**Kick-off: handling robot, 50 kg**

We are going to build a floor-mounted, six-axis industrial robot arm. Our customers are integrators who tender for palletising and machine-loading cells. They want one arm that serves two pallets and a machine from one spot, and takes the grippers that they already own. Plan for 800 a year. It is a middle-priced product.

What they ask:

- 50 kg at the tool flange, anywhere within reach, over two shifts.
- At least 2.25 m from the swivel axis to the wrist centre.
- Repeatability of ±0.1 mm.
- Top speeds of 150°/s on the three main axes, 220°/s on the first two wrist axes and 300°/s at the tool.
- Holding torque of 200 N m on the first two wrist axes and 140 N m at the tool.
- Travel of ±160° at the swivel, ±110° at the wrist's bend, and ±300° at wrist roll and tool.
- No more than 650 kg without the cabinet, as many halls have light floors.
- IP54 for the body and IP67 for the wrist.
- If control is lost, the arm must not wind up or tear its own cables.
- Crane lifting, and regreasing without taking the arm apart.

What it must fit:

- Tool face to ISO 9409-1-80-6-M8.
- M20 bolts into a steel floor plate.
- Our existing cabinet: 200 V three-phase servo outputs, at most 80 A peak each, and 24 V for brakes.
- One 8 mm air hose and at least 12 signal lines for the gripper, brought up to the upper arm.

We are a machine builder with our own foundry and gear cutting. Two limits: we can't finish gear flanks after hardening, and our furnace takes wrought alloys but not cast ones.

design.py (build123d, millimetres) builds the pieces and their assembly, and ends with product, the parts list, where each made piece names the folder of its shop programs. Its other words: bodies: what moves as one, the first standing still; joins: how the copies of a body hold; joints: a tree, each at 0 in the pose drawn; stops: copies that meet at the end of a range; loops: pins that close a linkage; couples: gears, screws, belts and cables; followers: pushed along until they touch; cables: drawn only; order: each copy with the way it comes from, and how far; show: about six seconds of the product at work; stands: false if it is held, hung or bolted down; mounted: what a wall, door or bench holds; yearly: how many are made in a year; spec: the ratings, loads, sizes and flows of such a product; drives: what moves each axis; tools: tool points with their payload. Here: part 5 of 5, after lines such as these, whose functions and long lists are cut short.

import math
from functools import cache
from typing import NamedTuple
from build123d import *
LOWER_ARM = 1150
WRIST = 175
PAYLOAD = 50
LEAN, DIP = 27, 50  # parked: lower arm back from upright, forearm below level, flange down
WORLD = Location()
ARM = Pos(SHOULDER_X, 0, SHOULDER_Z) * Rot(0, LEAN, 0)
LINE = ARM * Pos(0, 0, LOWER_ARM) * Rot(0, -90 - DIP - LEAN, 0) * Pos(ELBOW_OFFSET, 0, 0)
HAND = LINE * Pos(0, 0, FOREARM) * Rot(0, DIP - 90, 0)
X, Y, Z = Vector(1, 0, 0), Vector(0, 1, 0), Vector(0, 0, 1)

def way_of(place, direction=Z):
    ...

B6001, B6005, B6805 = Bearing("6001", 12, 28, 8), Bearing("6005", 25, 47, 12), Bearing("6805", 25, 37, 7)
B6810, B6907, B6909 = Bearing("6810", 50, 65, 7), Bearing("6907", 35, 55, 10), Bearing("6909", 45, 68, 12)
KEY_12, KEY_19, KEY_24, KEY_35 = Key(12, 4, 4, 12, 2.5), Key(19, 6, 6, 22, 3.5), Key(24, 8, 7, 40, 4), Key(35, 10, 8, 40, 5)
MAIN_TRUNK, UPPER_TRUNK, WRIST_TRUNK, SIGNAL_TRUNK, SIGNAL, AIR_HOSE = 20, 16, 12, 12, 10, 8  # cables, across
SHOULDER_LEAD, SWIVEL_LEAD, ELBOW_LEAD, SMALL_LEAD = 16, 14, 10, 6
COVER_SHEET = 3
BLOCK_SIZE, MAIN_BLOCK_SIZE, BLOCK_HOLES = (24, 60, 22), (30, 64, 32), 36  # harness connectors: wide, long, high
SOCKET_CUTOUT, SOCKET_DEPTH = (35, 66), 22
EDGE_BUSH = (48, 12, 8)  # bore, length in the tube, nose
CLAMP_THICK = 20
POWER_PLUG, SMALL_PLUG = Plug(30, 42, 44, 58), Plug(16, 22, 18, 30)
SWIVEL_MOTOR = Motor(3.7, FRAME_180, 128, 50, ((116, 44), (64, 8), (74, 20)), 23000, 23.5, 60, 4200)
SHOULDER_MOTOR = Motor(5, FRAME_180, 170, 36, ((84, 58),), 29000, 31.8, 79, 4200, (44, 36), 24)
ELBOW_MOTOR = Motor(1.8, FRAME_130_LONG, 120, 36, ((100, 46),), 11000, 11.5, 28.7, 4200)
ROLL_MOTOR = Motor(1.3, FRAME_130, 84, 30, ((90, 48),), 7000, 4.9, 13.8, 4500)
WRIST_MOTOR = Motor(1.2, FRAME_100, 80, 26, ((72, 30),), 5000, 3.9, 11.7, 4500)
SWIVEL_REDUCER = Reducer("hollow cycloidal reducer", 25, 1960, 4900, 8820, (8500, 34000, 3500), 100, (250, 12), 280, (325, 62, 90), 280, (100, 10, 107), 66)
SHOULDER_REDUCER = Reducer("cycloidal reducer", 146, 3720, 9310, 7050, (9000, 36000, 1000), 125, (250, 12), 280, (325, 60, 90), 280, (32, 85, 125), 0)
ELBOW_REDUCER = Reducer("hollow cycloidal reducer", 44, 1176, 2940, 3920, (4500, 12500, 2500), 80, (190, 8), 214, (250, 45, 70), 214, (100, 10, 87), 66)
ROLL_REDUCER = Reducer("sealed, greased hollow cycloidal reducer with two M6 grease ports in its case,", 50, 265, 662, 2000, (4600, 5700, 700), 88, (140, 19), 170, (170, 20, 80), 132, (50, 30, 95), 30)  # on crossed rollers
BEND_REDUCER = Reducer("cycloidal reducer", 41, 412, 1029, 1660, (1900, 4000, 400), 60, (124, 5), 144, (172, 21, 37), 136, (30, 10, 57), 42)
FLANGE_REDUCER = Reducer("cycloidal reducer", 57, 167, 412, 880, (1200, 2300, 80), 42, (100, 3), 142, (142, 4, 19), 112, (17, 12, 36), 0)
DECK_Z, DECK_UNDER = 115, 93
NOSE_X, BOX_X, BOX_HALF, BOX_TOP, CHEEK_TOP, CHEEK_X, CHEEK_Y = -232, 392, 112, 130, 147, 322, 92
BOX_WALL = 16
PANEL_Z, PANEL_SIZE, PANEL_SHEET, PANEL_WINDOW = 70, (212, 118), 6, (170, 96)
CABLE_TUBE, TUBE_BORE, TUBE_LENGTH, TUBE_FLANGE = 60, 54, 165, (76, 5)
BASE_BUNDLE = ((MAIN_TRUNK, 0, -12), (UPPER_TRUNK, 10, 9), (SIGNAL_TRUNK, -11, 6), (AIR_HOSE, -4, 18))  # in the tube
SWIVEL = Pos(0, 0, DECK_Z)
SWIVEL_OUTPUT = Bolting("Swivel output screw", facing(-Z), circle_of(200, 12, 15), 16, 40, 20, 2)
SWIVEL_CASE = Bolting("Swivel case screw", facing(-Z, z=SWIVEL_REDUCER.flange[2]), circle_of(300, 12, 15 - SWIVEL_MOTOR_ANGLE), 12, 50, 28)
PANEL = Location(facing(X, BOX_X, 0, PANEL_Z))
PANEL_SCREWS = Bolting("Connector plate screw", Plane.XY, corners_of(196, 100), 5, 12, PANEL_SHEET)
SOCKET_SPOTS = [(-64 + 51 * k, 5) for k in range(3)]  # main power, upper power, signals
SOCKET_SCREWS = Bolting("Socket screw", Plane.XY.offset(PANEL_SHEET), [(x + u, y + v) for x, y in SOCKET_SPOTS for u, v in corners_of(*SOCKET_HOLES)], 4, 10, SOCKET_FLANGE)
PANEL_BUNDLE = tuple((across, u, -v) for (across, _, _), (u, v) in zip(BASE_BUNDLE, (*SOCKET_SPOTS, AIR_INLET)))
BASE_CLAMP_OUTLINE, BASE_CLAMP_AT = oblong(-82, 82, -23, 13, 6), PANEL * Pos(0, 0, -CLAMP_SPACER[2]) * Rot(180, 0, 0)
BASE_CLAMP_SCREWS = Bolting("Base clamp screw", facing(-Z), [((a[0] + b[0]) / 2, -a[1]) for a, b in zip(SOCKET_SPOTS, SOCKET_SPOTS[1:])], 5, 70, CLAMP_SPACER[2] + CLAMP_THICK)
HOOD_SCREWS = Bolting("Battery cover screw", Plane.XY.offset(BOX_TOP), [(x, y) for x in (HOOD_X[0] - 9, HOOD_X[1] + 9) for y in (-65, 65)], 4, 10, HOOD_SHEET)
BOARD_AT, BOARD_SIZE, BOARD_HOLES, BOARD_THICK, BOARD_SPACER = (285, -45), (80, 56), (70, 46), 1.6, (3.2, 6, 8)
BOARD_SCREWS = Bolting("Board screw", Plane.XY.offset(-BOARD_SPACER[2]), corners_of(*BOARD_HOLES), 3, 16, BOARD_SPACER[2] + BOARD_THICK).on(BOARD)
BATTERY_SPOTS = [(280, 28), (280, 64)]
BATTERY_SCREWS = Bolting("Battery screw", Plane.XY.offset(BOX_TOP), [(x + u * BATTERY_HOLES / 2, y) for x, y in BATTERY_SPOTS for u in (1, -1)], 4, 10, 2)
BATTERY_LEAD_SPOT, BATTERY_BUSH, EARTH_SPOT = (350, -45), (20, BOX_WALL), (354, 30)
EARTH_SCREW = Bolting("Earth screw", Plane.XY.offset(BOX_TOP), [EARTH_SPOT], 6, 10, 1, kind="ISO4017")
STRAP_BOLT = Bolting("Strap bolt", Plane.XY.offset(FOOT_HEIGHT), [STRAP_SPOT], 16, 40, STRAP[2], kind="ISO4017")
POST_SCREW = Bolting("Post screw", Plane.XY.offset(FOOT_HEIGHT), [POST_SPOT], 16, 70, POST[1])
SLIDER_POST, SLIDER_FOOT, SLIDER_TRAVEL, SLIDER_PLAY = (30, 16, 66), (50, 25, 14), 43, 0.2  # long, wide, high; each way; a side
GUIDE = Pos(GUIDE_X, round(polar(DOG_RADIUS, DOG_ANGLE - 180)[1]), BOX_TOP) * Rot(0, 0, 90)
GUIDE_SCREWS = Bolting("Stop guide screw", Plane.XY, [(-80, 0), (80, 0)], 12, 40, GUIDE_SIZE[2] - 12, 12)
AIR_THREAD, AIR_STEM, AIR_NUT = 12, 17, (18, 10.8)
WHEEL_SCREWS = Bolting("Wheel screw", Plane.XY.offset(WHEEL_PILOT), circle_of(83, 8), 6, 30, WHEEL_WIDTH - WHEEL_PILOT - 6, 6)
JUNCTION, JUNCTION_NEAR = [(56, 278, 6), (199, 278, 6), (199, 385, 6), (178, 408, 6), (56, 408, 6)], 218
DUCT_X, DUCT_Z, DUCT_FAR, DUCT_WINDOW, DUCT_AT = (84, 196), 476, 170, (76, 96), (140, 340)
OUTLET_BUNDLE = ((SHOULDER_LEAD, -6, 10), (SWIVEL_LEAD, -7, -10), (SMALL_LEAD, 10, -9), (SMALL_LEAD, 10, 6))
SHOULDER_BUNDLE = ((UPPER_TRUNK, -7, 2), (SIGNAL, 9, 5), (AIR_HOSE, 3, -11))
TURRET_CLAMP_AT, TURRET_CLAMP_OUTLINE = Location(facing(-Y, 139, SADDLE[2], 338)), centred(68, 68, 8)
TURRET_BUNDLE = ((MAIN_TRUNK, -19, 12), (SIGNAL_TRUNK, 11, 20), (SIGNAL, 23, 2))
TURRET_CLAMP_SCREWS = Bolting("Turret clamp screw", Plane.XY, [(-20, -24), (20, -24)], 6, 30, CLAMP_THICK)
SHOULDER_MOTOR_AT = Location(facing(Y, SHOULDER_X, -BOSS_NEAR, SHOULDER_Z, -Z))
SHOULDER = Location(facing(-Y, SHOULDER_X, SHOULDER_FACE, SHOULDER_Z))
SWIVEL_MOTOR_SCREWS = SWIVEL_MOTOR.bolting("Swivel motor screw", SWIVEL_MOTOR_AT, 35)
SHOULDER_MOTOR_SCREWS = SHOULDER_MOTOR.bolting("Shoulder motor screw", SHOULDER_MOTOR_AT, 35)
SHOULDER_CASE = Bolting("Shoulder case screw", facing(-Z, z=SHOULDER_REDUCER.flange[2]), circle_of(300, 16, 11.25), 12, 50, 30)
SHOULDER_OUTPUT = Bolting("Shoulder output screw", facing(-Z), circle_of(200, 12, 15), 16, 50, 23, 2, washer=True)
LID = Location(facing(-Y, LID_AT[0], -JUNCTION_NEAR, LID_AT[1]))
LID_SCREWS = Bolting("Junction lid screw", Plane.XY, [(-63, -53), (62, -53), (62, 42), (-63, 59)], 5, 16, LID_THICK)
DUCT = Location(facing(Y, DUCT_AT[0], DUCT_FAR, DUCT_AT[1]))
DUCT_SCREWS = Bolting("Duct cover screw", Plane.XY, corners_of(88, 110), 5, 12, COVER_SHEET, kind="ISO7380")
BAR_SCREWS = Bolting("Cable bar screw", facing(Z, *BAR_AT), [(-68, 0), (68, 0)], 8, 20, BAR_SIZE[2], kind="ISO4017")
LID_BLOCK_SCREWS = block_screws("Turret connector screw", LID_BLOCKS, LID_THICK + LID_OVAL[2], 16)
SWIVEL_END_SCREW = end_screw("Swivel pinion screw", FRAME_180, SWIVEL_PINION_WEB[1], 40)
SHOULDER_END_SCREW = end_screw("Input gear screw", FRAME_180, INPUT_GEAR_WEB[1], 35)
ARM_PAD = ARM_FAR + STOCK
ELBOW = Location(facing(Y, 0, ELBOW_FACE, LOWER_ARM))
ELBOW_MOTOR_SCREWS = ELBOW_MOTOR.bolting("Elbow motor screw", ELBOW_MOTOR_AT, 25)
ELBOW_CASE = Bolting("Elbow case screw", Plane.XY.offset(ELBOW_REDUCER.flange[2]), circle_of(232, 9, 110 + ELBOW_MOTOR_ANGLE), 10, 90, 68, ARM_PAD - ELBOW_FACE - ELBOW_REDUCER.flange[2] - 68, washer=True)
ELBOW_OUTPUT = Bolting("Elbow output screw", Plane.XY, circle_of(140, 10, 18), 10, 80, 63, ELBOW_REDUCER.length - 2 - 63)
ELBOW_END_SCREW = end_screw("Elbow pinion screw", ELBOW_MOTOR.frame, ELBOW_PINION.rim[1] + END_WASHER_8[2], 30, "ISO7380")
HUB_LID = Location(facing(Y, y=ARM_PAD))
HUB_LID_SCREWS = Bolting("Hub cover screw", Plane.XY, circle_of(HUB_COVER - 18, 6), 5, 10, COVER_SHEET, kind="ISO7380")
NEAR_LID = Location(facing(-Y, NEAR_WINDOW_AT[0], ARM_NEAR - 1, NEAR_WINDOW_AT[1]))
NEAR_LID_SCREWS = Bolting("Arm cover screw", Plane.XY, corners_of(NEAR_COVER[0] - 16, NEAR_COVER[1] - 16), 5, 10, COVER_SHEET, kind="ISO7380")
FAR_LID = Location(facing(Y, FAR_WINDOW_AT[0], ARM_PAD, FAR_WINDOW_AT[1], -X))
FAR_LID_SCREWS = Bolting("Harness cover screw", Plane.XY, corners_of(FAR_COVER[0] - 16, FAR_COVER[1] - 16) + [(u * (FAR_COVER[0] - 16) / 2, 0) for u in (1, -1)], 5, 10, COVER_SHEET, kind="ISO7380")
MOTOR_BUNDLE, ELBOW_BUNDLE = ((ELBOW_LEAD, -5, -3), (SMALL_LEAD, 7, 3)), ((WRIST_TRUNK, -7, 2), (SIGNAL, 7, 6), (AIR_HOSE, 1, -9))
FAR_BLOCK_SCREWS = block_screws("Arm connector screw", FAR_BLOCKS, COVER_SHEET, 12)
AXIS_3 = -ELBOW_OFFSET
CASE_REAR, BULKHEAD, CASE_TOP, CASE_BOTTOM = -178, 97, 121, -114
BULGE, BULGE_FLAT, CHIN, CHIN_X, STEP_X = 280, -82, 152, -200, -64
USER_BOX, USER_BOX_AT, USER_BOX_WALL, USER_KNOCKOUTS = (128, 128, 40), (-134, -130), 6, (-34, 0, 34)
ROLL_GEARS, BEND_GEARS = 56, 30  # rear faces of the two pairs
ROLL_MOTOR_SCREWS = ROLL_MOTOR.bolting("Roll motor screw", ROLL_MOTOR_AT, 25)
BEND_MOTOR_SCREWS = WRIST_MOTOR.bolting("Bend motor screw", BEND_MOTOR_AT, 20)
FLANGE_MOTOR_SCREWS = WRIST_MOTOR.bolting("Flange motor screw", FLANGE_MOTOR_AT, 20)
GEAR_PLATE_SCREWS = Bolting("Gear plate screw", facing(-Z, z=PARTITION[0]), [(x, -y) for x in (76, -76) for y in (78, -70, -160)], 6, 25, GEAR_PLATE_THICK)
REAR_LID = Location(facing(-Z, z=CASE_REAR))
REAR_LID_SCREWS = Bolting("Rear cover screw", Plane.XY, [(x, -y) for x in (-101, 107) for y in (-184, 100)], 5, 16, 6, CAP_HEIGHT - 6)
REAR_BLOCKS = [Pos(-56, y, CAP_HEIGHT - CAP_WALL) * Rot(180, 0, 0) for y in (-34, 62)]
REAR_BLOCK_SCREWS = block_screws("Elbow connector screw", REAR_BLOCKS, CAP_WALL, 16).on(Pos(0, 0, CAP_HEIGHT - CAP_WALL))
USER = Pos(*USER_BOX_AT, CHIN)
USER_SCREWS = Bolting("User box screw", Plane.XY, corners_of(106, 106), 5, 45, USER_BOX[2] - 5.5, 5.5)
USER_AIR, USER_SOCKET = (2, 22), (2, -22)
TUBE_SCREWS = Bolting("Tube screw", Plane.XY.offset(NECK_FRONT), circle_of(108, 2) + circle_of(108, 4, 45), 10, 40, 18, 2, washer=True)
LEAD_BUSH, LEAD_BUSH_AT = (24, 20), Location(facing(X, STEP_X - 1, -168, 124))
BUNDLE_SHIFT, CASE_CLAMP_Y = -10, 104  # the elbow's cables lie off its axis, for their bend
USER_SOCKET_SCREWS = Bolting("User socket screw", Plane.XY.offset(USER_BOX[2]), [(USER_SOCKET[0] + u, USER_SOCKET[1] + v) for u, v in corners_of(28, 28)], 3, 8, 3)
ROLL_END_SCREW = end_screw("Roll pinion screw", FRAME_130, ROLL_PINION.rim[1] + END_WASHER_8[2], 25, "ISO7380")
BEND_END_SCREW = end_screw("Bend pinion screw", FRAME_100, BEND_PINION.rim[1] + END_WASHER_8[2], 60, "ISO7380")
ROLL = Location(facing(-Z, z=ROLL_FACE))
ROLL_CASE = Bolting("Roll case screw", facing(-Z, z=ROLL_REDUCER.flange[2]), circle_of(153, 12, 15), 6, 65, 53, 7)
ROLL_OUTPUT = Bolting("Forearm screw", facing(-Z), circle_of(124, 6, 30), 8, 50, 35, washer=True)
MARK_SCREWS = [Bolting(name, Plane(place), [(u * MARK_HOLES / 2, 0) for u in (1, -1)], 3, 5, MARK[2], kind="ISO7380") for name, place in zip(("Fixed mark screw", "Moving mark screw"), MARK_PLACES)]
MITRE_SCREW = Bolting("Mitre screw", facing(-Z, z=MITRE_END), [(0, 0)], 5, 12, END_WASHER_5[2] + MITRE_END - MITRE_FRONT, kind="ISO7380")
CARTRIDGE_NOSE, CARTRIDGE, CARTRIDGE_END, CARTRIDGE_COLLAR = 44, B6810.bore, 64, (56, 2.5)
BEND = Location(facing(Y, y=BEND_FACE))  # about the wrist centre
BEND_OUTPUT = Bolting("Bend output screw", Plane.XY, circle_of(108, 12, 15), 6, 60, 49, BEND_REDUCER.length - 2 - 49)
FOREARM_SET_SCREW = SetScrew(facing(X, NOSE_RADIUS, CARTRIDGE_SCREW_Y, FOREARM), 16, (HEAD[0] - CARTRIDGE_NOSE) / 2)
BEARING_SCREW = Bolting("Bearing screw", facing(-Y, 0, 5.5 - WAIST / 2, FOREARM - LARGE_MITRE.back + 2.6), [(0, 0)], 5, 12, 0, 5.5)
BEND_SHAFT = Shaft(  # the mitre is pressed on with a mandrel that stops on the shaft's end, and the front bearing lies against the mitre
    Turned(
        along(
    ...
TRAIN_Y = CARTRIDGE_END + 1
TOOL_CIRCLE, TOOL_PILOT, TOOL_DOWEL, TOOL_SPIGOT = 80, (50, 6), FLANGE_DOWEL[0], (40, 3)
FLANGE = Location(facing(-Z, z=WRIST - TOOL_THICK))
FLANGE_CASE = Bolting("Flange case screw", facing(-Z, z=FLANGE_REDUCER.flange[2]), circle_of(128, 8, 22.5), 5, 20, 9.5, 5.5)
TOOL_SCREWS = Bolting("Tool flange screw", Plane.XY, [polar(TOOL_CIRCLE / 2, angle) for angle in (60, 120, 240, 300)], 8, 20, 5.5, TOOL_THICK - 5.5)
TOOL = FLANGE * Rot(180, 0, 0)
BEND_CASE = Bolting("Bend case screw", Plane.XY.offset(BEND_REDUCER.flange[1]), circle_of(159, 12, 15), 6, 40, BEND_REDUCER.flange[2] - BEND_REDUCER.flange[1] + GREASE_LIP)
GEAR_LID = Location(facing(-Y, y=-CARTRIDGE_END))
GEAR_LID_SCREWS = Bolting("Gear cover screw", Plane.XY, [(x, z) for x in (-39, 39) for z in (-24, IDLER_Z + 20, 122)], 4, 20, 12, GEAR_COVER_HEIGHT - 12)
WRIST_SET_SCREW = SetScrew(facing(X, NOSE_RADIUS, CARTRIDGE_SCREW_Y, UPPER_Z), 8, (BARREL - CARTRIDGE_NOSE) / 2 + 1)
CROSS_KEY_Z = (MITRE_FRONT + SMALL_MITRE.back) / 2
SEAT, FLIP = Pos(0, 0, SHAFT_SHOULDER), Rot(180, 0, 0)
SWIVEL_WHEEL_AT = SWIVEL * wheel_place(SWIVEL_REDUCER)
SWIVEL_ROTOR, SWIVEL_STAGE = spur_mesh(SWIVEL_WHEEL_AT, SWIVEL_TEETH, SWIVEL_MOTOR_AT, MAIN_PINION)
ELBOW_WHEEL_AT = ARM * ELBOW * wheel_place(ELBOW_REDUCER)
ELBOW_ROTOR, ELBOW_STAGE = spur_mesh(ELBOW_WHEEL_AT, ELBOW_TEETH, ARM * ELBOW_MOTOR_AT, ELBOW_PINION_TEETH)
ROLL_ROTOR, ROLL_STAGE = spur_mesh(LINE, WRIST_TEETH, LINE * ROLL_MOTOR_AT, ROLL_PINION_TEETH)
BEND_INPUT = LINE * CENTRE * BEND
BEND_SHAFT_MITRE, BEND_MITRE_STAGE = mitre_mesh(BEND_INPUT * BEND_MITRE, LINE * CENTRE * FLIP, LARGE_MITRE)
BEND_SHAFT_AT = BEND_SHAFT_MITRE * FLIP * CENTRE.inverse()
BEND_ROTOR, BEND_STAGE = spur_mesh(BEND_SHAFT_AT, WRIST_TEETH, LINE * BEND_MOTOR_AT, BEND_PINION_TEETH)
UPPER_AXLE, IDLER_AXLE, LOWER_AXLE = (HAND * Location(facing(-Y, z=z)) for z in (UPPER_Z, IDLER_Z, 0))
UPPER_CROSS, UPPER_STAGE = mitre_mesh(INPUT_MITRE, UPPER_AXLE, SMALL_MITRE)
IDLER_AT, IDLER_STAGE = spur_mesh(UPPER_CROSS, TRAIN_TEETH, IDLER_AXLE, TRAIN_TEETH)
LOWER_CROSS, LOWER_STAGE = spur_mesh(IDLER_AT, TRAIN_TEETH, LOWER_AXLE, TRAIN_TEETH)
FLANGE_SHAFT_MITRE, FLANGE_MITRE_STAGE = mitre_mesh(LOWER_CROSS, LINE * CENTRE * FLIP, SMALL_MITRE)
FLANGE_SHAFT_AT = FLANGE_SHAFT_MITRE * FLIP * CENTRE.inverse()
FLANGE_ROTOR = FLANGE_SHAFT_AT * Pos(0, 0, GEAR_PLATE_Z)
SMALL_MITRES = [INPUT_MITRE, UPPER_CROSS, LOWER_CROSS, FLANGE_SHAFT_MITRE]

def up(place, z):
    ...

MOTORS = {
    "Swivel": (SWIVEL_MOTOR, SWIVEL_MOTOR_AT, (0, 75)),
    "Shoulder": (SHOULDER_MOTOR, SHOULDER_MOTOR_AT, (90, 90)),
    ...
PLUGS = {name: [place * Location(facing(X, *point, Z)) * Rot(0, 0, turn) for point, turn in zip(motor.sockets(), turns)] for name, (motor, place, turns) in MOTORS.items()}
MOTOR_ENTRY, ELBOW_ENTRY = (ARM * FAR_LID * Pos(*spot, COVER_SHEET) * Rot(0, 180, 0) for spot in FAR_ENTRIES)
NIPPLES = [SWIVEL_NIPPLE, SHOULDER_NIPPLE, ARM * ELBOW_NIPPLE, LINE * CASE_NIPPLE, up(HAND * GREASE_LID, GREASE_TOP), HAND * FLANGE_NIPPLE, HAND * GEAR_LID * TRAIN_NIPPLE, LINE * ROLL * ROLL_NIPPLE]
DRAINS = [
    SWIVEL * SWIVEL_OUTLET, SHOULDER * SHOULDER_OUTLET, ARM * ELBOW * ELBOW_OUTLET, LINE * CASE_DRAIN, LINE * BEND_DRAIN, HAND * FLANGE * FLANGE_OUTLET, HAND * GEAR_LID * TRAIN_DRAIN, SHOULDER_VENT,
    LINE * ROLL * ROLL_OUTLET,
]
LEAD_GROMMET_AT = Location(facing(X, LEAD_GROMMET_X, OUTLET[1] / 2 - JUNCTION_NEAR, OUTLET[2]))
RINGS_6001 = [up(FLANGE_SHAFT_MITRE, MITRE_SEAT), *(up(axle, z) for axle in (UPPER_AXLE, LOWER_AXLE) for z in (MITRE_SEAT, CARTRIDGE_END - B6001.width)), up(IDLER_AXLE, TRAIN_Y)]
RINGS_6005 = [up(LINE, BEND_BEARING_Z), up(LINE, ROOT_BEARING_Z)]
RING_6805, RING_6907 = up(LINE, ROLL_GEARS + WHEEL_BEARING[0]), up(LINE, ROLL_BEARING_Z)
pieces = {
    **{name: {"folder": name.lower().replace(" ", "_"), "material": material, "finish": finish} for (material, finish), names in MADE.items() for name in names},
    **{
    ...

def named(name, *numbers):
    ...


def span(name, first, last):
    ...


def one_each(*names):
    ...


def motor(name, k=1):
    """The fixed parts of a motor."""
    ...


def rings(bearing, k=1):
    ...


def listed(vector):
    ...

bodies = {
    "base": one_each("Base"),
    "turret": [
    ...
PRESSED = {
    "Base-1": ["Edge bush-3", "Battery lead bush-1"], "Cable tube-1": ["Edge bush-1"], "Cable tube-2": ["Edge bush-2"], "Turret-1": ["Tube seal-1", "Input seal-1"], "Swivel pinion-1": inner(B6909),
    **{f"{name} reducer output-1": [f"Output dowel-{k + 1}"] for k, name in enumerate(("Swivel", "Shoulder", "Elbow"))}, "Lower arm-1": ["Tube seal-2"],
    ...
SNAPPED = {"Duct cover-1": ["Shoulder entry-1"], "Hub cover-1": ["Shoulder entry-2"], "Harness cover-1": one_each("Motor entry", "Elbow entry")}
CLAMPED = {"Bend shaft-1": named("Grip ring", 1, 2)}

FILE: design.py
# The flat joints of the grease rooms (motor flanges, reducer outputs, gear plate, gear cover) get liquid gasket, which is no join and isn't drawn
joins = [[copy, host, how] for how, hosts in (("press", PRESSED), ("snap", SNAPPED), ("clamp", CLAMPED)) for host, copies in hosts.items() for copy in copies]


def hinge(name, on, place, moves=None, range=None):
    """A hinge about the z axis of a place."""
    return {"name": name, "type": "hinge", "on": on, "moves": moves or name, "at": listed(place.position), "axis": listed(way_of(place)), **({"range": range} if range else {})}


# From the parked pose. From the zero pose: shoulder -135 to +90, elbow -160 to +280, bend -125 to +125.
# Shoulder and elbow can't use all of it at once: the controller keeps the wrist off base, turret and floor, which a plain range can't say
joints = [
    hinge("swivel", "base", SWIVEL, "turret", [-180, 180]),
    hinge("shoulder", "turret", SHOULDER * FLIP, "lower arm", [-135 - LEAN, 90 - LEAN]),
    hinge("elbow", "lower arm", ARM * ELBOW, "elbow", [DIP + LEAN - 160, DIP + LEAN + 280]),
    hinge("roll", "elbow", LINE * ROLL * FLIP, "forearm", [-360, 360]),
    hinge("bend", "forearm", BEND_INPUT, "wrist", [90 - DIP - 125, 90 - DIP + 125]),
    hinge("flange", "wrist", HAND * TOOL, "flange", [-360, 360]),
    hinge("swivel wheel", "turret", SWIVEL_WHEEL_AT), hinge("swivel rotor", "turret", SWIVEL_ROTOR), hinge("shoulder rotor", "turret", SHOULDER_MOTOR_AT),
    hinge("elbow wheel", "lower arm", ELBOW_WHEEL_AT), hinge("elbow rotor", "lower arm", ELBOW_ROTOR),
    hinge("roll shaft", "elbow", RING_6907), hinge("roll rotor", "elbow", ROLL_ROTOR),
    hinge("bend input", "wrist", BEND_INPUT), hinge("bend shaft", "forearm", RINGS_6005[0] * FLIP), hinge("bend wheel", "elbow", up(LINE, BEND_GEARS)), hinge("bend rotor", "elbow", BEND_ROTOR),
    hinge("flange input", "wrist", HAND * TOOL), hinge("upper cross", "wrist", up(UPPER_AXLE, CARTRIDGE_END)), hinge("idler", "wrist", up(IDLER_AXLE, TRAIN_Y)),
    hinge("lower cross", "wrist", up(LOWER_AXLE, CARTRIDGE_END)), hinge("lower mitre", "forearm", up(LOWER_AXLE, CROSS_KEY_Z)), hinge("flange shaft", "forearm", RINGS_6001[0]),
]

AXES = [joint["name"] for joint in joints if "range" in joint]
for joint in joints[:len(AXES)]:  # nothing has to move first
    joint["after"] = {name: 0 for name in AXES if name != joint["name"]}
joints[1]["after"]["elbow"] = 150  # the parked forearm unfolds before the lower arm goes down

joints.append({**hinge("stop slider", "base", GUIDE * Rot(0, 90, 0), range=[-SLIDER_TRAVEL, SLIDER_TRAVEL]), "type": "slide"})
stops = [{"joint": "stop slider", "at": end, "between": ["Stop slider-1", "Stop guide-1"]} for end in joints[-1]["range"]]
followers = [{"joint": "stop slider", "between": ["Stop slider-1", "Stop dog-1"], "pushed": True}]

loops = [
    {"between": [shaft, gear], "at": listed((place * Pos(key.shaft / 2, 0, z)).position), "axis": listed(way_of(place))}
    for shaft, gear, place, key, z in (("bend shaft", "bend wheel", BEND_SHAFT_AT, *BEND_SHAFT.keys[0]), ("lower cross", "lower mitre", LOWER_CROSS, KEY_12, CROSS_KEY_Z))
]


def couple(follows, drive, ratio, follower, driver):
    return {"follows": follows, "drive": drive, "ratio": ratio, "between": [follower, driver]}

def reduced(follows, drive, ratio):
    name = drive.capitalize()
    return {**couple(follows, drive, ratio, f"{name} reducer input-1", f"{name} reducer output-1"), "unit": True}


couples = [
    reduced("swivel wheel", "swivel", -SWIVEL_REDUCER.ratio), couple("swivel rotor", "swivel wheel", SWIVEL_STAGE, "Swivel pinion-1", "Swivel wheel-1"),
    reduced("shoulder rotor", "shoulder", SHOULDER_REDUCER.ratio),
    reduced("elbow wheel", "elbow", ELBOW_REDUCER.ratio), couple("elbow rotor", "elbow wheel", ELBOW_STAGE, "Elbow pinion-1", "Elbow wheel-1"),
    reduced("roll shaft", "roll", ROLL_REDUCER.ratio), couple("roll rotor", "roll shaft", ROLL_STAGE, "Roll pinion-1", "Roll wheel-1"),
    reduced("bend input", "bend", -BEND_REDUCER.ratio), couple("bend shaft", "bend input", BEND_MITRE_STAGE * (1 - 1 / BEND_REDUCER.ratio), "Large mitre-2", "Large mitre-1"),
    couple("bend rotor", "bend wheel", BEND_STAGE, "Bend pinion-1", "Bend wheel-1"),
    reduced("flange input", "flange", FLANGE_REDUCER.ratio), couple("upper cross", "flange input", UPPER_STAGE, "Small mitre-2", "Small mitre-1"),
    couple("idler", "upper cross", IDLER_STAGE, "Idler-1", "Cross shaft-1"), couple("lower cross", "idler", LOWER_STAGE, "Cross shaft-2", "Idler-1"),
    couple("flange shaft", "lower mitre", FLANGE_MITRE_STAGE, "Small mitre-4", "Small mitre-3"),
]
EFFICIENCY = 0.75


def drive(joint, name, k, motor, reducer, ratio, speed, **more):
    """What the motor gives through the gearing, or what the reducer bears if that is less."""
    torque = {word: round(min(getattr(motor, word) * abs(ratio) * EFFICIENCY, getattr(reducer, word))) for word in ("rated", "peak")}
    return {"joint": joint, "by": [f"{name} stator-{k}", f"{name} rotor-{k}"], **torque, "speed": min(speed, math.floor(6 * motor.rpm / abs(ratio))), "brake": True, **more}


# As on any servo, torque and top speed don't come together: above the speed of its kilowatts a motor's field is weakened, and the controller slows a loaded arm
drives = [
    drive("swivel", "Swivel", 1, SWIVEL_MOTOR, SWIVEL_REDUCER, SWIVEL_REDUCER.ratio * SWIVEL_STAGE, 170),
    drive("shoulder", "Shoulder", 1, SHOULDER_MOTOR, SHOULDER_REDUCER, SHOULDER_REDUCER.ratio, 170),
    drive("elbow", "Elbow", 1, ELBOW_MOTOR, ELBOW_REDUCER, ELBOW_REDUCER.ratio * ELBOW_STAGE, 170),
    drive("roll", "Roll", 1, ROLL_MOTOR, ROLL_REDUCER, ROLL_REDUCER.ratio * ROLL_STAGE, 250),
    drive("bend", "Wrist", 1, WRIST_MOTOR, BEND_REDUCER, (BEND_REDUCER.ratio - 1) * BEND_STAGE, 250, **{"with": "roll"}),
    drive("flange", "Wrist", 2, WRIST_MOTOR, FLANGE_REDUCER, FLANGE_REDUCER.ratio, 350, **{"with": "bend"}),  # it turns with roll as well
]

# ---------------------------------------------------------------- order of assembly
FORWARD, OUTWARD = way_of(LINE), way_of(HAND)


def put(copies, way=None, travel=60):
    copies = [copies] if isinstance(copies, str) else copies
    return {"put": copies, **({"from": listed(way_of(way) if isinstance(way, Location) else way), "travel": travel} if way is not None else {})}


def fasten(bolting, frame=WORLD, copies=None, past=2):
    return put(copies or bolting.copies(), frame * bolting.at.location, math.ceil(bolting.length + bolting.sink + past))


def washers_on(bolting, frame):
    return put(bolting.washer_copies(), frame * bolting.at.location, math.ceil(bolting.sink + 5))


def fitted(name, way, travel, *steps):
    """A group that is built on the bench, and then put on."""
    return [{"group": name, "steps": [step for item in steps for step in (item if isinstance(item, list) else [item])]}, put(f"@{name}", way, travel)]


def reducer(name, *parts):
    return put([f"{name} reducer {part}-1" for part in parts or ("case", "output", "input")])


def whole_motor(name, k=1):
    return put([*motor(name, k), f"{name} rotor-{k}"])


def plugs(name, *copies):
    return [put(copy, place, 12) for copy, place in zip(copies, PLUGS[name])]


def pinion_on(name, k, rotor, end_screw):
    return [put(f"{name} pinion-1", rotor, 40), put(f"Pinion washer-{k}", rotor, 10), fasten(end_screw, rotor)]


def key_in(copy, shaft, along=None):
    """Laid into its seat; in a bore, it first comes along the shaft."""
    return put(copy, way_of(shaft, X), 5) if along is None else {"put": [copy], "path": [listed(way_of(shaft, X) * 4), listed(along)]}


def small_mitre_on(k, key):
    place = SMALL_MITRES[k - 1]
    return [
        put(f"Shim-{k}", -way_of(place), 25), key_in(f"Small key-{key}", place, -way_of(place) * 25), put(f"Small mitre-{k}", -way_of(place), 25),
        put(f"Mitre washer-{k}", -way_of(place), 10), fasten(MITRE_SCREW, place, [f"Mitre screw-{k}"]),
    ]


def cartridge(k):
    shaft = fitted(f"cross shaft {k}", -Y, 60, put(f"Cross shaft-{k}"), put(rings(B6001, 2 * k + 1), Y, 55), put(f"Cross spacer-{k}", Y, 45))
    return [put(f"Cartridge-{k}"), *shaft, put(rings(B6001, 2 * k), Y, 30), *small_mitre_on(k + 1, k + 2)]


def cable_tube(k, way, travel):
    return fitted(f"cable tube {k}", way, travel, put(f"Cable tube-{k}"), put(f"Tube O-ring-{k}", way, TUBE_LENGTH), put(f"Edge bush-{k}", way, 20))


def cover(name, frame, bolting, *steps):
    return [*(fitted(name.lower(), frame, 40, put(f"{name}-1"), *steps) if steps else [put(f"{name}-1", frame, 40)]), fasten(bolting, frame)]


def connectors(power, k, frame, bolting):
    return [put([power, f"Signal connector-{k}"], -way_of(frame), 30), fasten(bolting, frame)]


order = [
    put("Base-1"), put("Edge bush-3", -Z, 20), put("Stop slider-1", Z, 20), put("Stop guide-1", Z, 80), fasten(GUIDE_SCREWS, GUIDE),
    *cable_tube(1, Z, 100), put("Battery lead bush-1", Z, 25), put("Earth lug-1", Z, 10), fasten(EARTH_SCREW),
    put(span("Board spacer", 1, 4), Z, 10), put("Battery board-1", Z, 20), fasten(BOARD_SCREWS), put(named("Battery", 1, 2), Z, 20), fasten(BATTERY_SCREWS), put("Battery cover-1", Z, 40), fasten(HOOD_SCREWS, past=75),
    *fitted(
        "turret", Z, 200, put("Turret-1"), put("Tube seal-1", -Z, 70), put("Stop dog-1", -Z, 30),
        fitted("swivel reducer", -Z, 70, reducer("Swivel"), put("Output dowel-1", -Z, 20), put("Grease plug-1", DRAINS[0], 10), put("Main O-ring-1", Z, 20), put("Swivel wheel-1", Z, 20), fasten(WHEEL_SCREWS, SWIVEL)), fasten(SWIVEL_CASE, SWIVEL),
    ),
    fasten(SWIVEL_OUTPUT, SWIVEL),
    *fitted("swivel motor", Z, 240, whole_motor("Swivel"), fitted("swivel pinion", -Z, 55, put("Swivel pinion-1"), put(rings(B6909), -Z, 65)), fasten(SWIVEL_END_SCREW, SWIVEL_ROTOR)), fasten(SWIVEL_MOTOR_SCREWS),
    put("Input seal-1", Y, 130), *fitted("shoulder reducer", Y, 60, reducer("Shoulder", "case", "output"), put("Output dowel-2", Y, 20), put("Main O-ring-2", -Y, 40)), fasten(SHOULDER_CASE, SHOULDER),
    *fitted("shoulder motor", -Y, 170, whole_motor("Shoulder"), put("Shoulder reducer input-1", Y, 55), fasten(SHOULDER_END_SCREW, SHOULDER_MOTOR_AT)), fasten(SHOULDER_MOTOR_SCREWS),
    *plugs("Swivel", "Power plug-1", "Small plug-1"), *plugs("Shoulder", "Power plug-2", "Small plug-2"), put(named("Stop buffer", 1, 2), Y, 25),
    put("Lower arm-1", Y, 60), washers_on(SHOULDER_OUTPUT, SHOULDER), fasten(SHOULDER_OUTPUT, SHOULDER), put("Tube seal-2", -Y, 110),
    *fitted(
        "elbow", -Y, 190, put("Elbow housing-1"), put("Dowel-1", -FORWARD, 15), put("Dowel-2", FORWARD, 15), put("Cable bush-1", LINE * LEAD_BUSH_AT, 25), put("Elbow cable clamp-1", Y, 35), cable_tube(2, Y, 20),
        fitted("elbow reducer", Y, 190, reducer("Elbow"), put("Output dowel-3", -Y, 20)), fasten(ELBOW_OUTPUT, ARM * ELBOW),
        put("Elbow wheel-1", Y, 95), fasten(WHEEL_SCREWS, ARM * ELBOW, span("Wheel screw", 9, 16)), put("Elbow O-ring-1", Y, 105),
    ),
    washers_on(ELBOW_CASE, ARM * ELBOW), fasten(ELBOW_CASE, ARM * ELBOW),
    *fitted("elbow motor", Y, 90, whole_motor("Elbow"), pinion_on("Elbow", 1, ELBOW_ROTOR, ELBOW_END_SCREW)), fasten(ELBOW_MOTOR_SCREWS, ARM), *plugs("Elbow", "Small plug-3", "Small plug-4"),
    *fitted("roll shaft", FORWARD, 220, put("Roll shaft-1"), put("Roll seal-1", -FORWARD, 55), put(rings(B6907), -FORWARD, 45), key_in("Roll key-1", LINE), key_in("Roll key-2", LINE)),
    *fitted("roll wheel", -FORWARD, 290, put("Roll wheel-1"), put(rings(B6805), -FORWARD, 20), put("Wheel seal-1", -FORWARD, 10)),
    *fitted("roll motor", FORWARD, 220, whole_motor("Roll"), pinion_on("Roll", 2, ROLL_ROTOR, ROLL_END_SCREW), plugs("Roll", "Small plug-5", "Small plug-6")), fasten(ROLL_MOTOR_SCREWS, LINE, past=160),
    put("Forearm tube-1", FORWARD, 300), washers_on(TUBE_SCREWS, LINE), fasten(TUBE_SCREWS, LINE),
    *fitted("roll reducer", FORWARD, 60, reducer("Roll"), put("Roll O-ring-1", -FORWARD, 20)), fasten(ROLL_CASE, LINE * ROLL),
    *fitted(
        "forearm", FORWARD, 610, put("Forearm-1"),
        put("Bend seal-1", FORWARD, 135),
        fitted(
            "bend shaft", FORWARD, 1280, put("Bend shaft-1"), put("Inner seal-2", FORWARD, 10), put(rings(B6005, 1), FORWARD, 40), key_in("Mitre key-1", BEND_SHAFT_AT), put("Large mitre-2", FORWARD, 30),
            fitted(
                "flange shaft", -FORWARD, 1200, put("Flange shaft-1"), put("Steady bush-2", FORWARD, 430), put("Steady bush-1", -FORWARD, 420),
                put(named("Bush pin", 1, 2), way_of(FLANGE_SHAFT_AT, X), 20),
            ),
            put(rings(B6001, 1), FORWARD, 35), small_mitre_on(4, 2), put("Inner seal-1", -FORWARD, 30),
        ),
        fasten(BEARING_SCREW, LINE), put(rings(B6005, 2), -FORWARD, 620), key_in("Small key-1", FLANGE_SHAFT_AT),
        put("End cap-1", FORWARD, 15), put("Grease plug-5", DRAINS[4], 10), put("Wrist body-1", OUTWARD, 170), put("Trunnion seal-1", -Y, 20), put(rings(B6810), -Y, 15),
        fitted("lower cartridge", -Y, 60, cartridge(2)), put("Forearm set screw-1", LINE * FOREARM_SET_SCREW.at.location, 25),
        fitted("bend reducer", Y, 70, reducer("Bend"), put("Large mitre-1", -Y, 30), put("Bend O-ring-1", Y, 25)), fasten(BEND_OUTPUT, BEND_INPUT),
        put("Grease cover-1", Y, 40), fasten(BEND_CASE, HAND * BEND),
        fitted("upper cartridge", -Y, 60, cartridge(1)), put("Wrist set screw-1", HAND * WRIST_SET_SCREW.at.location, 15),
        fitted("flange reducer", OUTWARD, 60, reducer("Flange"), small_mitre_on(1, 5), put("Flange O-ring-1", -OUTWARD, 50)), fasten(FLANGE_CASE, HAND * FLANGE),
        fitted("idler", -Y, 30, put("Idler-1"), put(rings(B6001, 6), Y, 15), put("Idler pin-1", -Y, 35), put("Shim-5", Y, 25)),
        cover("Gear cover", HAND * GEAR_LID, GEAR_LID_SCREWS),
        fitted("tool flange", OUTWARD, 20, put("Tool flange-1"), put("Flange dowel-1", -OUTWARD, 15)), fasten(TOOL_SCREWS, HAND * TOOL),
    ),
    *(put(copy, FORWARD, 200) for copy in ROLL_OUTPUT.washer_copies()), *(fasten(ROLL_OUTPUT, LINE * ROLL, [copy], past=200) for copy in ROLL_OUTPUT.copies()),
    put("Grip ring-2", -FORWARD, 250), key_in("Bend key-1", BEND_SHAFT_AT, FORWARD * -240), put("Bend wheel-1", -FORWARD, 250), put("Grip ring-1", -FORWARD, 230),
    *fitted(
        "gear plate", -FORWARD, 240, put("Gear plate-1"), put("Gear plate dowel-1", FORWARD, 15),
        fitted("bend motor", -FORWARD, 90, whole_motor("Wrist", 1), pinion_on("Bend", 3, BEND_ROTOR, BEND_END_SCREW)), fasten(BEND_MOTOR_SCREWS, LINE),
        fitted("flange motor", -FORWARD, 70, whole_motor("Wrist", 2), put("Coupling-1", FORWARD, 35), put("Coupling screw-1", way_of(FLANGE_ROTOR, -X), 10)), fasten(FLANGE_MOTOR_SCREWS, LINE),
        plugs("Bend", "Small plug-7", "Small plug-8"), plugs("Flange", "Small plug-9", "Small plug-10"),
    ),
    fasten(GEAR_PLATE_SCREWS, LINE),
    *cover("Rear cover", LINE * REAR_LID, REAR_LID_SCREWS, connectors("Harness connector-2", 3, LINE * REAR_LID, REAR_BLOCK_SCREWS)),
    *cover("User box", LINE * USER, USER_SCREWS, put("User socket-1", FORWARD, 20), fasten(USER_SOCKET_SCREWS, LINE), put("Air fitting-2", FORWARD, 20), put("Air fitting nut-2", -FORWARD, 40)),
    put(named("Zero mark", 1, 2), -Y, 10), fasten(MARK_SCREWS[0], LINE), fasten(MARK_SCREWS[1], LINE),
    *cover("Harness cover", ARM * FAR_LID, FAR_LID_SCREWS, put(one_each("Motor entry", "Elbow entry"), Y, 10), connectors("Harness connector-1", 2, ARM * FAR_LID, FAR_BLOCK_SCREWS)),
    *cover("Arm cover", ARM * NEAR_LID, NEAR_LID_SCREWS), *cover("Hub cover", ARM * HUB_LID, HUB_LID_SCREWS, put("Shoulder entry-2", Y, 10)), *cover("Duct cover", DUCT, DUCT_SCREWS, put("Shoulder entry-1", Y, 10)),
    put("Turret cable clamp-1", -Y, 140), fasten(TURRET_CLAMP_SCREWS, TURRET_CLAMP_AT),
    put("Lead grommet-1", -Y, 40), *cover("Junction lid", LID, LID_SCREWS, connectors("Main connector-1", 1, LID, LID_BLOCK_SCREWS)), put("Cable bar-1", Z, 20), fasten(BAR_SCREWS),
    *(put(f"Grease nipple-{k + 1}", place, 10) for k, place in enumerate(NIPPLES)), *(put(f"Grease plug-{k}", DRAINS[k - 1], 10) for k in (2, 3, 4, 6, 7, 8, 9)),
    *fitted(
        "connector plate", X, 80, put("Connector plate-1"), put("Air fitting-1", X, 20), put("Air fitting nut-1", -X, 20), put(span("Base socket", 1, 3), X, 30), fasten(SOCKET_SCREWS, PANEL),
        put(named("Clamp spacer", 1, 2), -X, 30), put("Base cable clamp-1", -X, 10), fasten(BASE_CLAMP_SCREWS, PANEL),
    ),
    fasten(PANEL_SCREWS, PANEL), put(span("Base plug", 1, 3), X, 40),
    put("Lower strap-1", -Y, 60), put("Upper strap-1", Z, 30), fasten(STRAP_BOLT), *fitted("strap screw", Z, 50, put("Strap screw-1"), put("Strap nut-1", -Z, 60)),
    put("Transport post-1", Z, 20), fasten(POST_SCREW),
]


# ---------------------------------------------------------------- harness
# Trunks and hose are torsion cable for 360 degrees a metre either way. The swivel twists 0.75 m of them by 180 degrees; the elbow 0.7 m by 220, as they are laid straight at the middle of its range.
def way(body, frame, *points):
    """Points (x, y, z, direction) of a cable that one link carries."""
    return [[body, listed((frame * Pos(x, y, z)).position), listed(way_of(frame, direction.normalized()))] for x, y, z, direction in points]


def into(body, name, k):
    """The end of a lead in a motor's power plug (0) or encoder plug (1)."""
    plug = (MOTORS[name][0].frame.plug, SMALL_PLUG)[k]
    return way(body, PLUGS[name][k], (plug.reach, 0, plug.high, -X))


def cable(across, *parts, finish="black rubber"):
    return {"d": across, "finish": finish, "through": [point for part in parts for point in part]}


def up_the_tube(k, start):
    """From the connector plate through the base's clamp, and up the swivel's axis."""
    (_, x, y), (_, u, v) = BASE_BUNDLE[k], PANEL_BUNDLE[k]
    return [
        *way("base", WORLD, (start, u, PANEL_Z - v, -X)), *way("base", BASE_CLAMP_AT, (u, v, CLAMP_THICK + 2, Z)),
        *way("base", WORLD, (170, 2 * y + 0.2 * u, 44, -X), (x + 64, y, 27, -X), (x, y, DECK_UNDER - 2, Z), (x, y, DECK_Z - TUBE_FLANGE[1] + TUBE_LENGTH + EDGE_BUSH[2], Z)),
    ]


def through_the_clamp(k, sense=1):
    """The turret's clamp, toward the junction lid or back from it."""
    _, u, v = TURRET_BUNDLE[k]
    return way("turret", TURRET_CLAMP_AT, *((u, v, z, Z * sense) for z in (-1, CLAMP_THICK + 1)[::sense]))


def down_the_bush(shift):
    x, y = BATTERY_LEAD_SPOT
    return way("base", WORLD, (x + shift, y, BOX_TOP + 10, -Z), (x + shift, y, BOX_TOP - BOX_WALL - 2, -Z))


def out_of_the_box(k):
    _, u, v = OUTLET_BUNDLE[k]
    return way("turret", LEAD_GROMMET_AT, (u, v, 20, -Z), (u, v, -5, -Z))


def round_the_shoulder(k):
    """Out of the duct, in a free loop to the shoulder's axis, and up the arm."""
    _, u, v = SHOULDER_BUNDLE[k]
    return [
        *way("turret", WORLD, (DUCT_AT[0] + u, DUCT_FAR - 20, DUCT_AT[1] + v, Y), (DUCT_AT[0] + u, DUCT_FAR + 30, DUCT_AT[1] + v, Y), (DUCT_AT[0] + u - 20, 330, DUCT_AT[1] + v + 14, 3 * Y - X + 0.7 * Z), (0, 420 + u, 440 + v, 0.7 * Z - X)),
        *way("lower arm", ARM, (-u, ARM_PAD + 30, v, -Y), (-u, ARM_PAD - 4, v, -Y), (-u - 16, 228 + v, 56, Z - 0.3 * X), (-u - 50, 228 + v, 260, Z), (-u - 50, 214 + v, 590, Z)),
    ]


def out_of_the_arm(entry, bundle, k, length):
    _, u, v = bundle[k]
    return way("lower arm", entry, (u, v, COVER_SHEET + 6, -Z), (u, v, COVER_SHEET - length, -Z))


def round_the_elbow(k):
    """Out of the arm, past the elbow motor, and in through the elbow's axis."""
    _, u, v = ELBOW_BUNDLE[k]
    return [
        *out_of_the_arm(ELBOW_ENTRY, ELBOW_BUNDLE, k, 14), *way("lower arm", ARM, (40 + u, 370 + v, 910, X + 1.4 * Z), (100 + u, 376 + v, 1050, Z), (56, 376 + v, LOWER_ARM + u, 0.4 * Z - X)),
        *way("elbow", LINE, *((AXIS_3 + BUNDLE_SHIFT + u, y, v, -Y) for y in (ARM_PAD + 14, CASE_CLAMP_Y - 4))),
    ]


# Supply rails, all from the cabinet through the three base connectors; its breakers protect them, and its stop buttons and contactors cut the drives and close the brakes.
#   3 x 200 V, one amplifier an axis; rated / peak current and core:
#     main trunk (20 across, 11 cores) to the main connector: shoulder 32 / 80 A on 6 mm2, swivel 24 / 60 A on 4 mm2; then leads of 16 and 14 to their power plugs.
#     upper trunk (16 across, 21 cores) to the arm's harness connector: elbow 12 / 30 A on 1.5 mm2, and a lead of 10 to its plug;
#     on from there in the wrist trunk (12 across, 16 cores) to the elbow's harness connector: roll 8 / 22 A, bend and flange 7 / 20 A, on 1 mm2; then leads of 7.
#   Earth: from the first base connector to the screw on the base, and on a core of each trunk and power lead to its motor, whose bare flange earths the link.
#   24 V 6 A, a brake output for each motor: two cores of 0.5 mm2 beside its phases.
#   5 V 1.5 A and a serial pair for each absolute encoder: signal trunk and signal connectors, then a lead to each encoder plug.
#   3.6 V 1 mA from two packs through the battery board: keeps the encoders' counts, on two cores of the signal trunk.
#   24 V 2 A and 14 user lines to the user socket; air at 5 bar to the fitting beside it.
PANEL_X = BOX_X + PANEL_SHEET
SOCKET_X, (POWER_Y, _, SIGNAL_Y) = PANEL_X - SOCKET_DEPTH, (y for y, _ in SOCKET_SPOTS)
MAIN_BLOCK_Y, BLOCK_Y, ARM_BLOCK_Y = MAIN_BLOCK_SIZE[2] - JUNCTION_NEAR, BLOCK_SIZE[2] - JUNCTION_NEAR, ARM_PAD - BLOCK_SIZE[2]
REAR_BLOCK_Z = CASE_REAR - REAR_BLOCKS[0].position.Z + BLOCK_SIZE[2]
cables = [
    cable(MAIN_TRUNK, up_the_tube(0, SOCKET_X), way("turret", WORLD, (58, -20, 350, X - 0.3 * Y)), through_the_clamp(0), way("turret", WORLD, (97, MAIN_BLOCK_Y, 348, -Y))),
    cable(SIGNAL_TRUNK, up_the_tube(2, SOCKET_X), way("turret", WORLD, (76, 0, 386, X)), through_the_clamp(1), way("turret", WORLD, (166, BLOCK_Y, 348, -Y))),
    cable(SHOULDER_LEAD, out_of_the_box(0), way("turret", WORLD, (-20, -210, 350, 0.4 * Z - X)), into("turret", "Shoulder", 0)),
    cable(SWIVEL_LEAD, out_of_the_box(1), way("turret", WORLD, (-40, -232, 312, -X - 0.5 * Y), (-74, -262, 354, Z), (-10, -262, 404, X + 0.5 * Z)), into("turret", "Swivel", 0)),
    cable(SMALL_LEAD, way("turret", WORLD, (154, -200, 322, 0.4 * Y - X)), out_of_the_box(2), way("turret", WORLD, (-30, -214, 296, -X - 0.4 * Y), (-66, -284, 340, Z - 0.4 * Y), (-70, -300, 410, Z)), into("turret", "Shoulder", 1)),
    cable(
        SMALL_LEAD, way("turret", WORLD, (154, -200, 336, 0.4 * Y - X)), out_of_the_box(3), way("turret", WORLD, (-10, -226, 330, -X - Y), (-6, -266, 352, X + 0.6 * Z), (116, -232, 440, X + 1.4 * Z), (128, -204, 580, Z)),
        into("turret", "Swivel", 1), finish="#a08a3c plastic",
    ),

    cable(UPPER_TRUNK, up_the_tube(1, SOCKET_X), way("turret", WORLD, (66, 16, 346, X + 0.2 * Y), (132, 84, 342, Y)), round_the_shoulder(0), way("lower arm", ARM, (-32, ARM_BLOCK_Y, 676, Y + 0.6 * Z))),
    cable(SIGNAL, way("turret", WORLD, (166, BLOCK_Y, 312, Y)), through_the_clamp(2, -1), round_the_shoulder(1), way("lower arm", ARM, (-68, ARM_BLOCK_Y, 676, Y + 0.6 * Z))),
    cable(ELBOW_LEAD, way("lower arm", ARM, (-38, ARM_BLOCK_Y, 712, 0.6 * Z - Y), (-66, 222, 810, Z)), out_of_the_arm(MOTOR_ENTRY, MOTOR_BUNDLE, 0, 8), way("lower arm", ARM, (-66, 330, 934, Z)), into("lower arm", "Elbow", 0)),
    cable(SMALL_LEAD, way("lower arm", ARM, (-72, ARM_BLOCK_Y, 712, 0.6 * Z - Y), (-78, 236, 830, Z)), out_of_the_arm(MOTOR_ENTRY, MOTOR_BUNDLE, 1, 30), way("lower arm", ARM, (-100, 380, 966, Y + Z)), into("lower arm", "Elbow", 1)),
    cable(WRIST_TRUNK, way("lower arm", ARM, (-28, ARM_BLOCK_Y, 712, 0.6 * Z - Y), (-48, 222, 780, Z)), round_the_elbow(0), way("elbow", LINE, (-150, 30, -20, -Y - 0.3 * Z), (-110, -14, -46, X - 0.4 * Z), (-84, 6, -120, 0.3 * Y - Z), (-62, 14, REAR_BLOCK_Z, -Z))),
    cable(SIGNAL, way("lower arm", ARM, (-62, ARM_BLOCK_Y, 712, 0.6 * Z - Y), (-54, 234, 794, Z)), round_the_elbow(1), way("elbow", LINE, (-146, 0, 0, -Y), (-112, -50, -46, X - 0.6 * Z), (-84, -56, -120, -Z), (-62, -58, REAR_BLOCK_Z, -Z))),
    cable(7, way("elbow", LINE, (-58, 56, REAR_BLOCK_Z, Z), (-66, 62, -126, Z)), into("elbow", "Flange", 0)),
    cable(7, way("elbow", LINE, (-66, 8, REAR_BLOCK_Z - 8, -Y), (-82, -100, -170, -Y), (-76, -176, -130, Z)), into("elbow", "Bend", 0)),
    cable(5, way("elbow", LINE, (-52, -36, REAR_BLOCK_Z, Z), (-80, -4, -124, Y + 0.4 * Z), (-76, 36, -112, Y), (-60, 46, -120, -Z - 0.3 * Y)), into("elbow", "Flange", 1)),
    cable(5, way("elbow", LINE, (-58, -92, REAR_BLOCK_Z - 8, -Y), (-60, -150, -176, 0.4 * Z - Y), (-60, -174, -136, Z)), into("elbow", "Bend", 1)),
    cable(
        7, way("elbow", LINE, (-66, 30, REAR_BLOCK_Z, Z), (-88, -20, -110, Z - Y), (-116, -100, -42, 0.5 * Z - X - 0.5 * Y), (-140, -160, 60, Z), (-100, -170, 121, X), (-66, -170, 121, X), (-44, -174, 150, Z), (-46, -174, 200, Z), (-48, -152, 222, Y)),
        into("elbow", "Roll", 0),
    ),
    cable(
        5, way("elbow", LINE, (-66, -80, REAR_BLOCK_Z, Z), (-88, -88, -110, Z), (-116, -116, -42, 0.5 * Z - X - 0.3 * Y), (-146, -152, 66, Z), (-100, -164, 127, X), (-66, -164, 127, X), (-48, -150, 146, Y + Z), (-48, -86, 196, Z + 0.4 * Y)),
        into("elbow", "Roll", 1),
    ),
    cable(8, way("elbow", LINE, (-66, -68, REAR_BLOCK_Z, Z), (-88, -72, -110, Z), (-118, -84, -42, 0.5 * Z - X), (-160, -130, 60, Z), (USER_BOX_AT[0] + USER_SOCKET[0], USER_BOX_AT[1] + USER_SOCKET[1], CHIN + 26, Z))),
    cable(
        AIR_HOSE, up_the_tube(3, PANEL_X - AIR_STEM), way("turret", WORLD, (50, 34, 368, X), (126, 56, 332, X + Y)), round_the_shoulder(2), way("lower arm", ARM, (-40, 210, 760, Z)),
        round_the_elbow(2), way("elbow", LINE, (-150, -10, 30, 0.5 * Z - Y), (USER_BOX_AT[0] + USER_AIR[0], USER_BOX_AT[1] + USER_AIR[1], CHIN + 26, Z)), finish="#2f6fb5 plastic",
    ),
    *(
        cable(1.6, way("base", WORLD, (x + 28, y + 5 * pole, BOX_TOP + 12, X), (x + 46 + 2 * pole, (y + BOARD_AT[1]) / 2, BOX_TOP + 30 + 4 * k, -Y), (BOARD_AT[0] + 20 - 20 * k + 1.25 * pole, BOARD_AT[1] + 20, BOX_TOP + 16, -Z)), finish=colour)
        for k, (x, y) in enumerate(BATTERY_SPOTS) for pole, colour in ((-1, "red plastic"), (1, "black plastic"))
    ),
    cable(4, way("base", WORLD, (BOARD_AT[0] + 30, BOARD_AT[1], BOX_TOP + 18, Z), (333, -45, BOX_TOP + 38, X)), down_the_bush(-3), way("base", WORLD, (354, -10, 100, Y), (SOCKET_X, SIGNAL_Y, 98, X))),
    cable(4, way("base", WORLD, (EARTH_SPOT[0], EARTH_SPOT[1] - 22, BOX_TOP + 3, -Y), (354, -28, BOX_TOP + 26, -Y)), down_the_bush(3), way("base", WORLD, (SOCKET_X, POWER_Y + 6, 96, X)), finish="#9db82a plastic"),
]


def pose(seconds, **angles):
    return {"move": {name: angles.get(name, 0) for name in AXES}, "seconds": seconds}


show = [
    pose(1.2, swivel=-50, shoulder=-45, elbow=70, bend=-25),
    pose(0.8, swivel=-50, shoulder=-72, elbow=76, bend=-4, flange=45),
    pose(1.0, swivel=10, shoulder=-30, elbow=90, roll=90, bend=70, flange=120),
    pose(1.2, swivel=135, shoulder=-66, elbow=80, bend=-14, flange=-90),
    pose(0.8, swivel=90, shoulder=-25, elbow=55, roll=-45, bend=20),
    pose(1.0),
]

product = {
    "name": "Six-axis industrial robot arm", "yearly": 800,
    "pieces": pieces, "bodies": bodies, "joins": joins, "joints": joints, "stops": stops, "followers": followers, "loops": loops, "couples": couples, "drives": drives,
    "tools": [{"on": "Tool flange-1", "at": listed(up(HAND, WRIST).position), "payload_kg": PAYLOAD}],
    "cables": cables, "order": order, "show": show,
    "stands": False, "mounted": ["Base-1"],
    "spec": {
        "grams": 550000, "volts": 200, "mates": [["Tool flange-1", f"PCD {TOOL_CIRCLE}"]],
        "loads": [{"on": "Tool flange-1", "newtons": round(9.81 * PAYLOAD)}],
    },
}
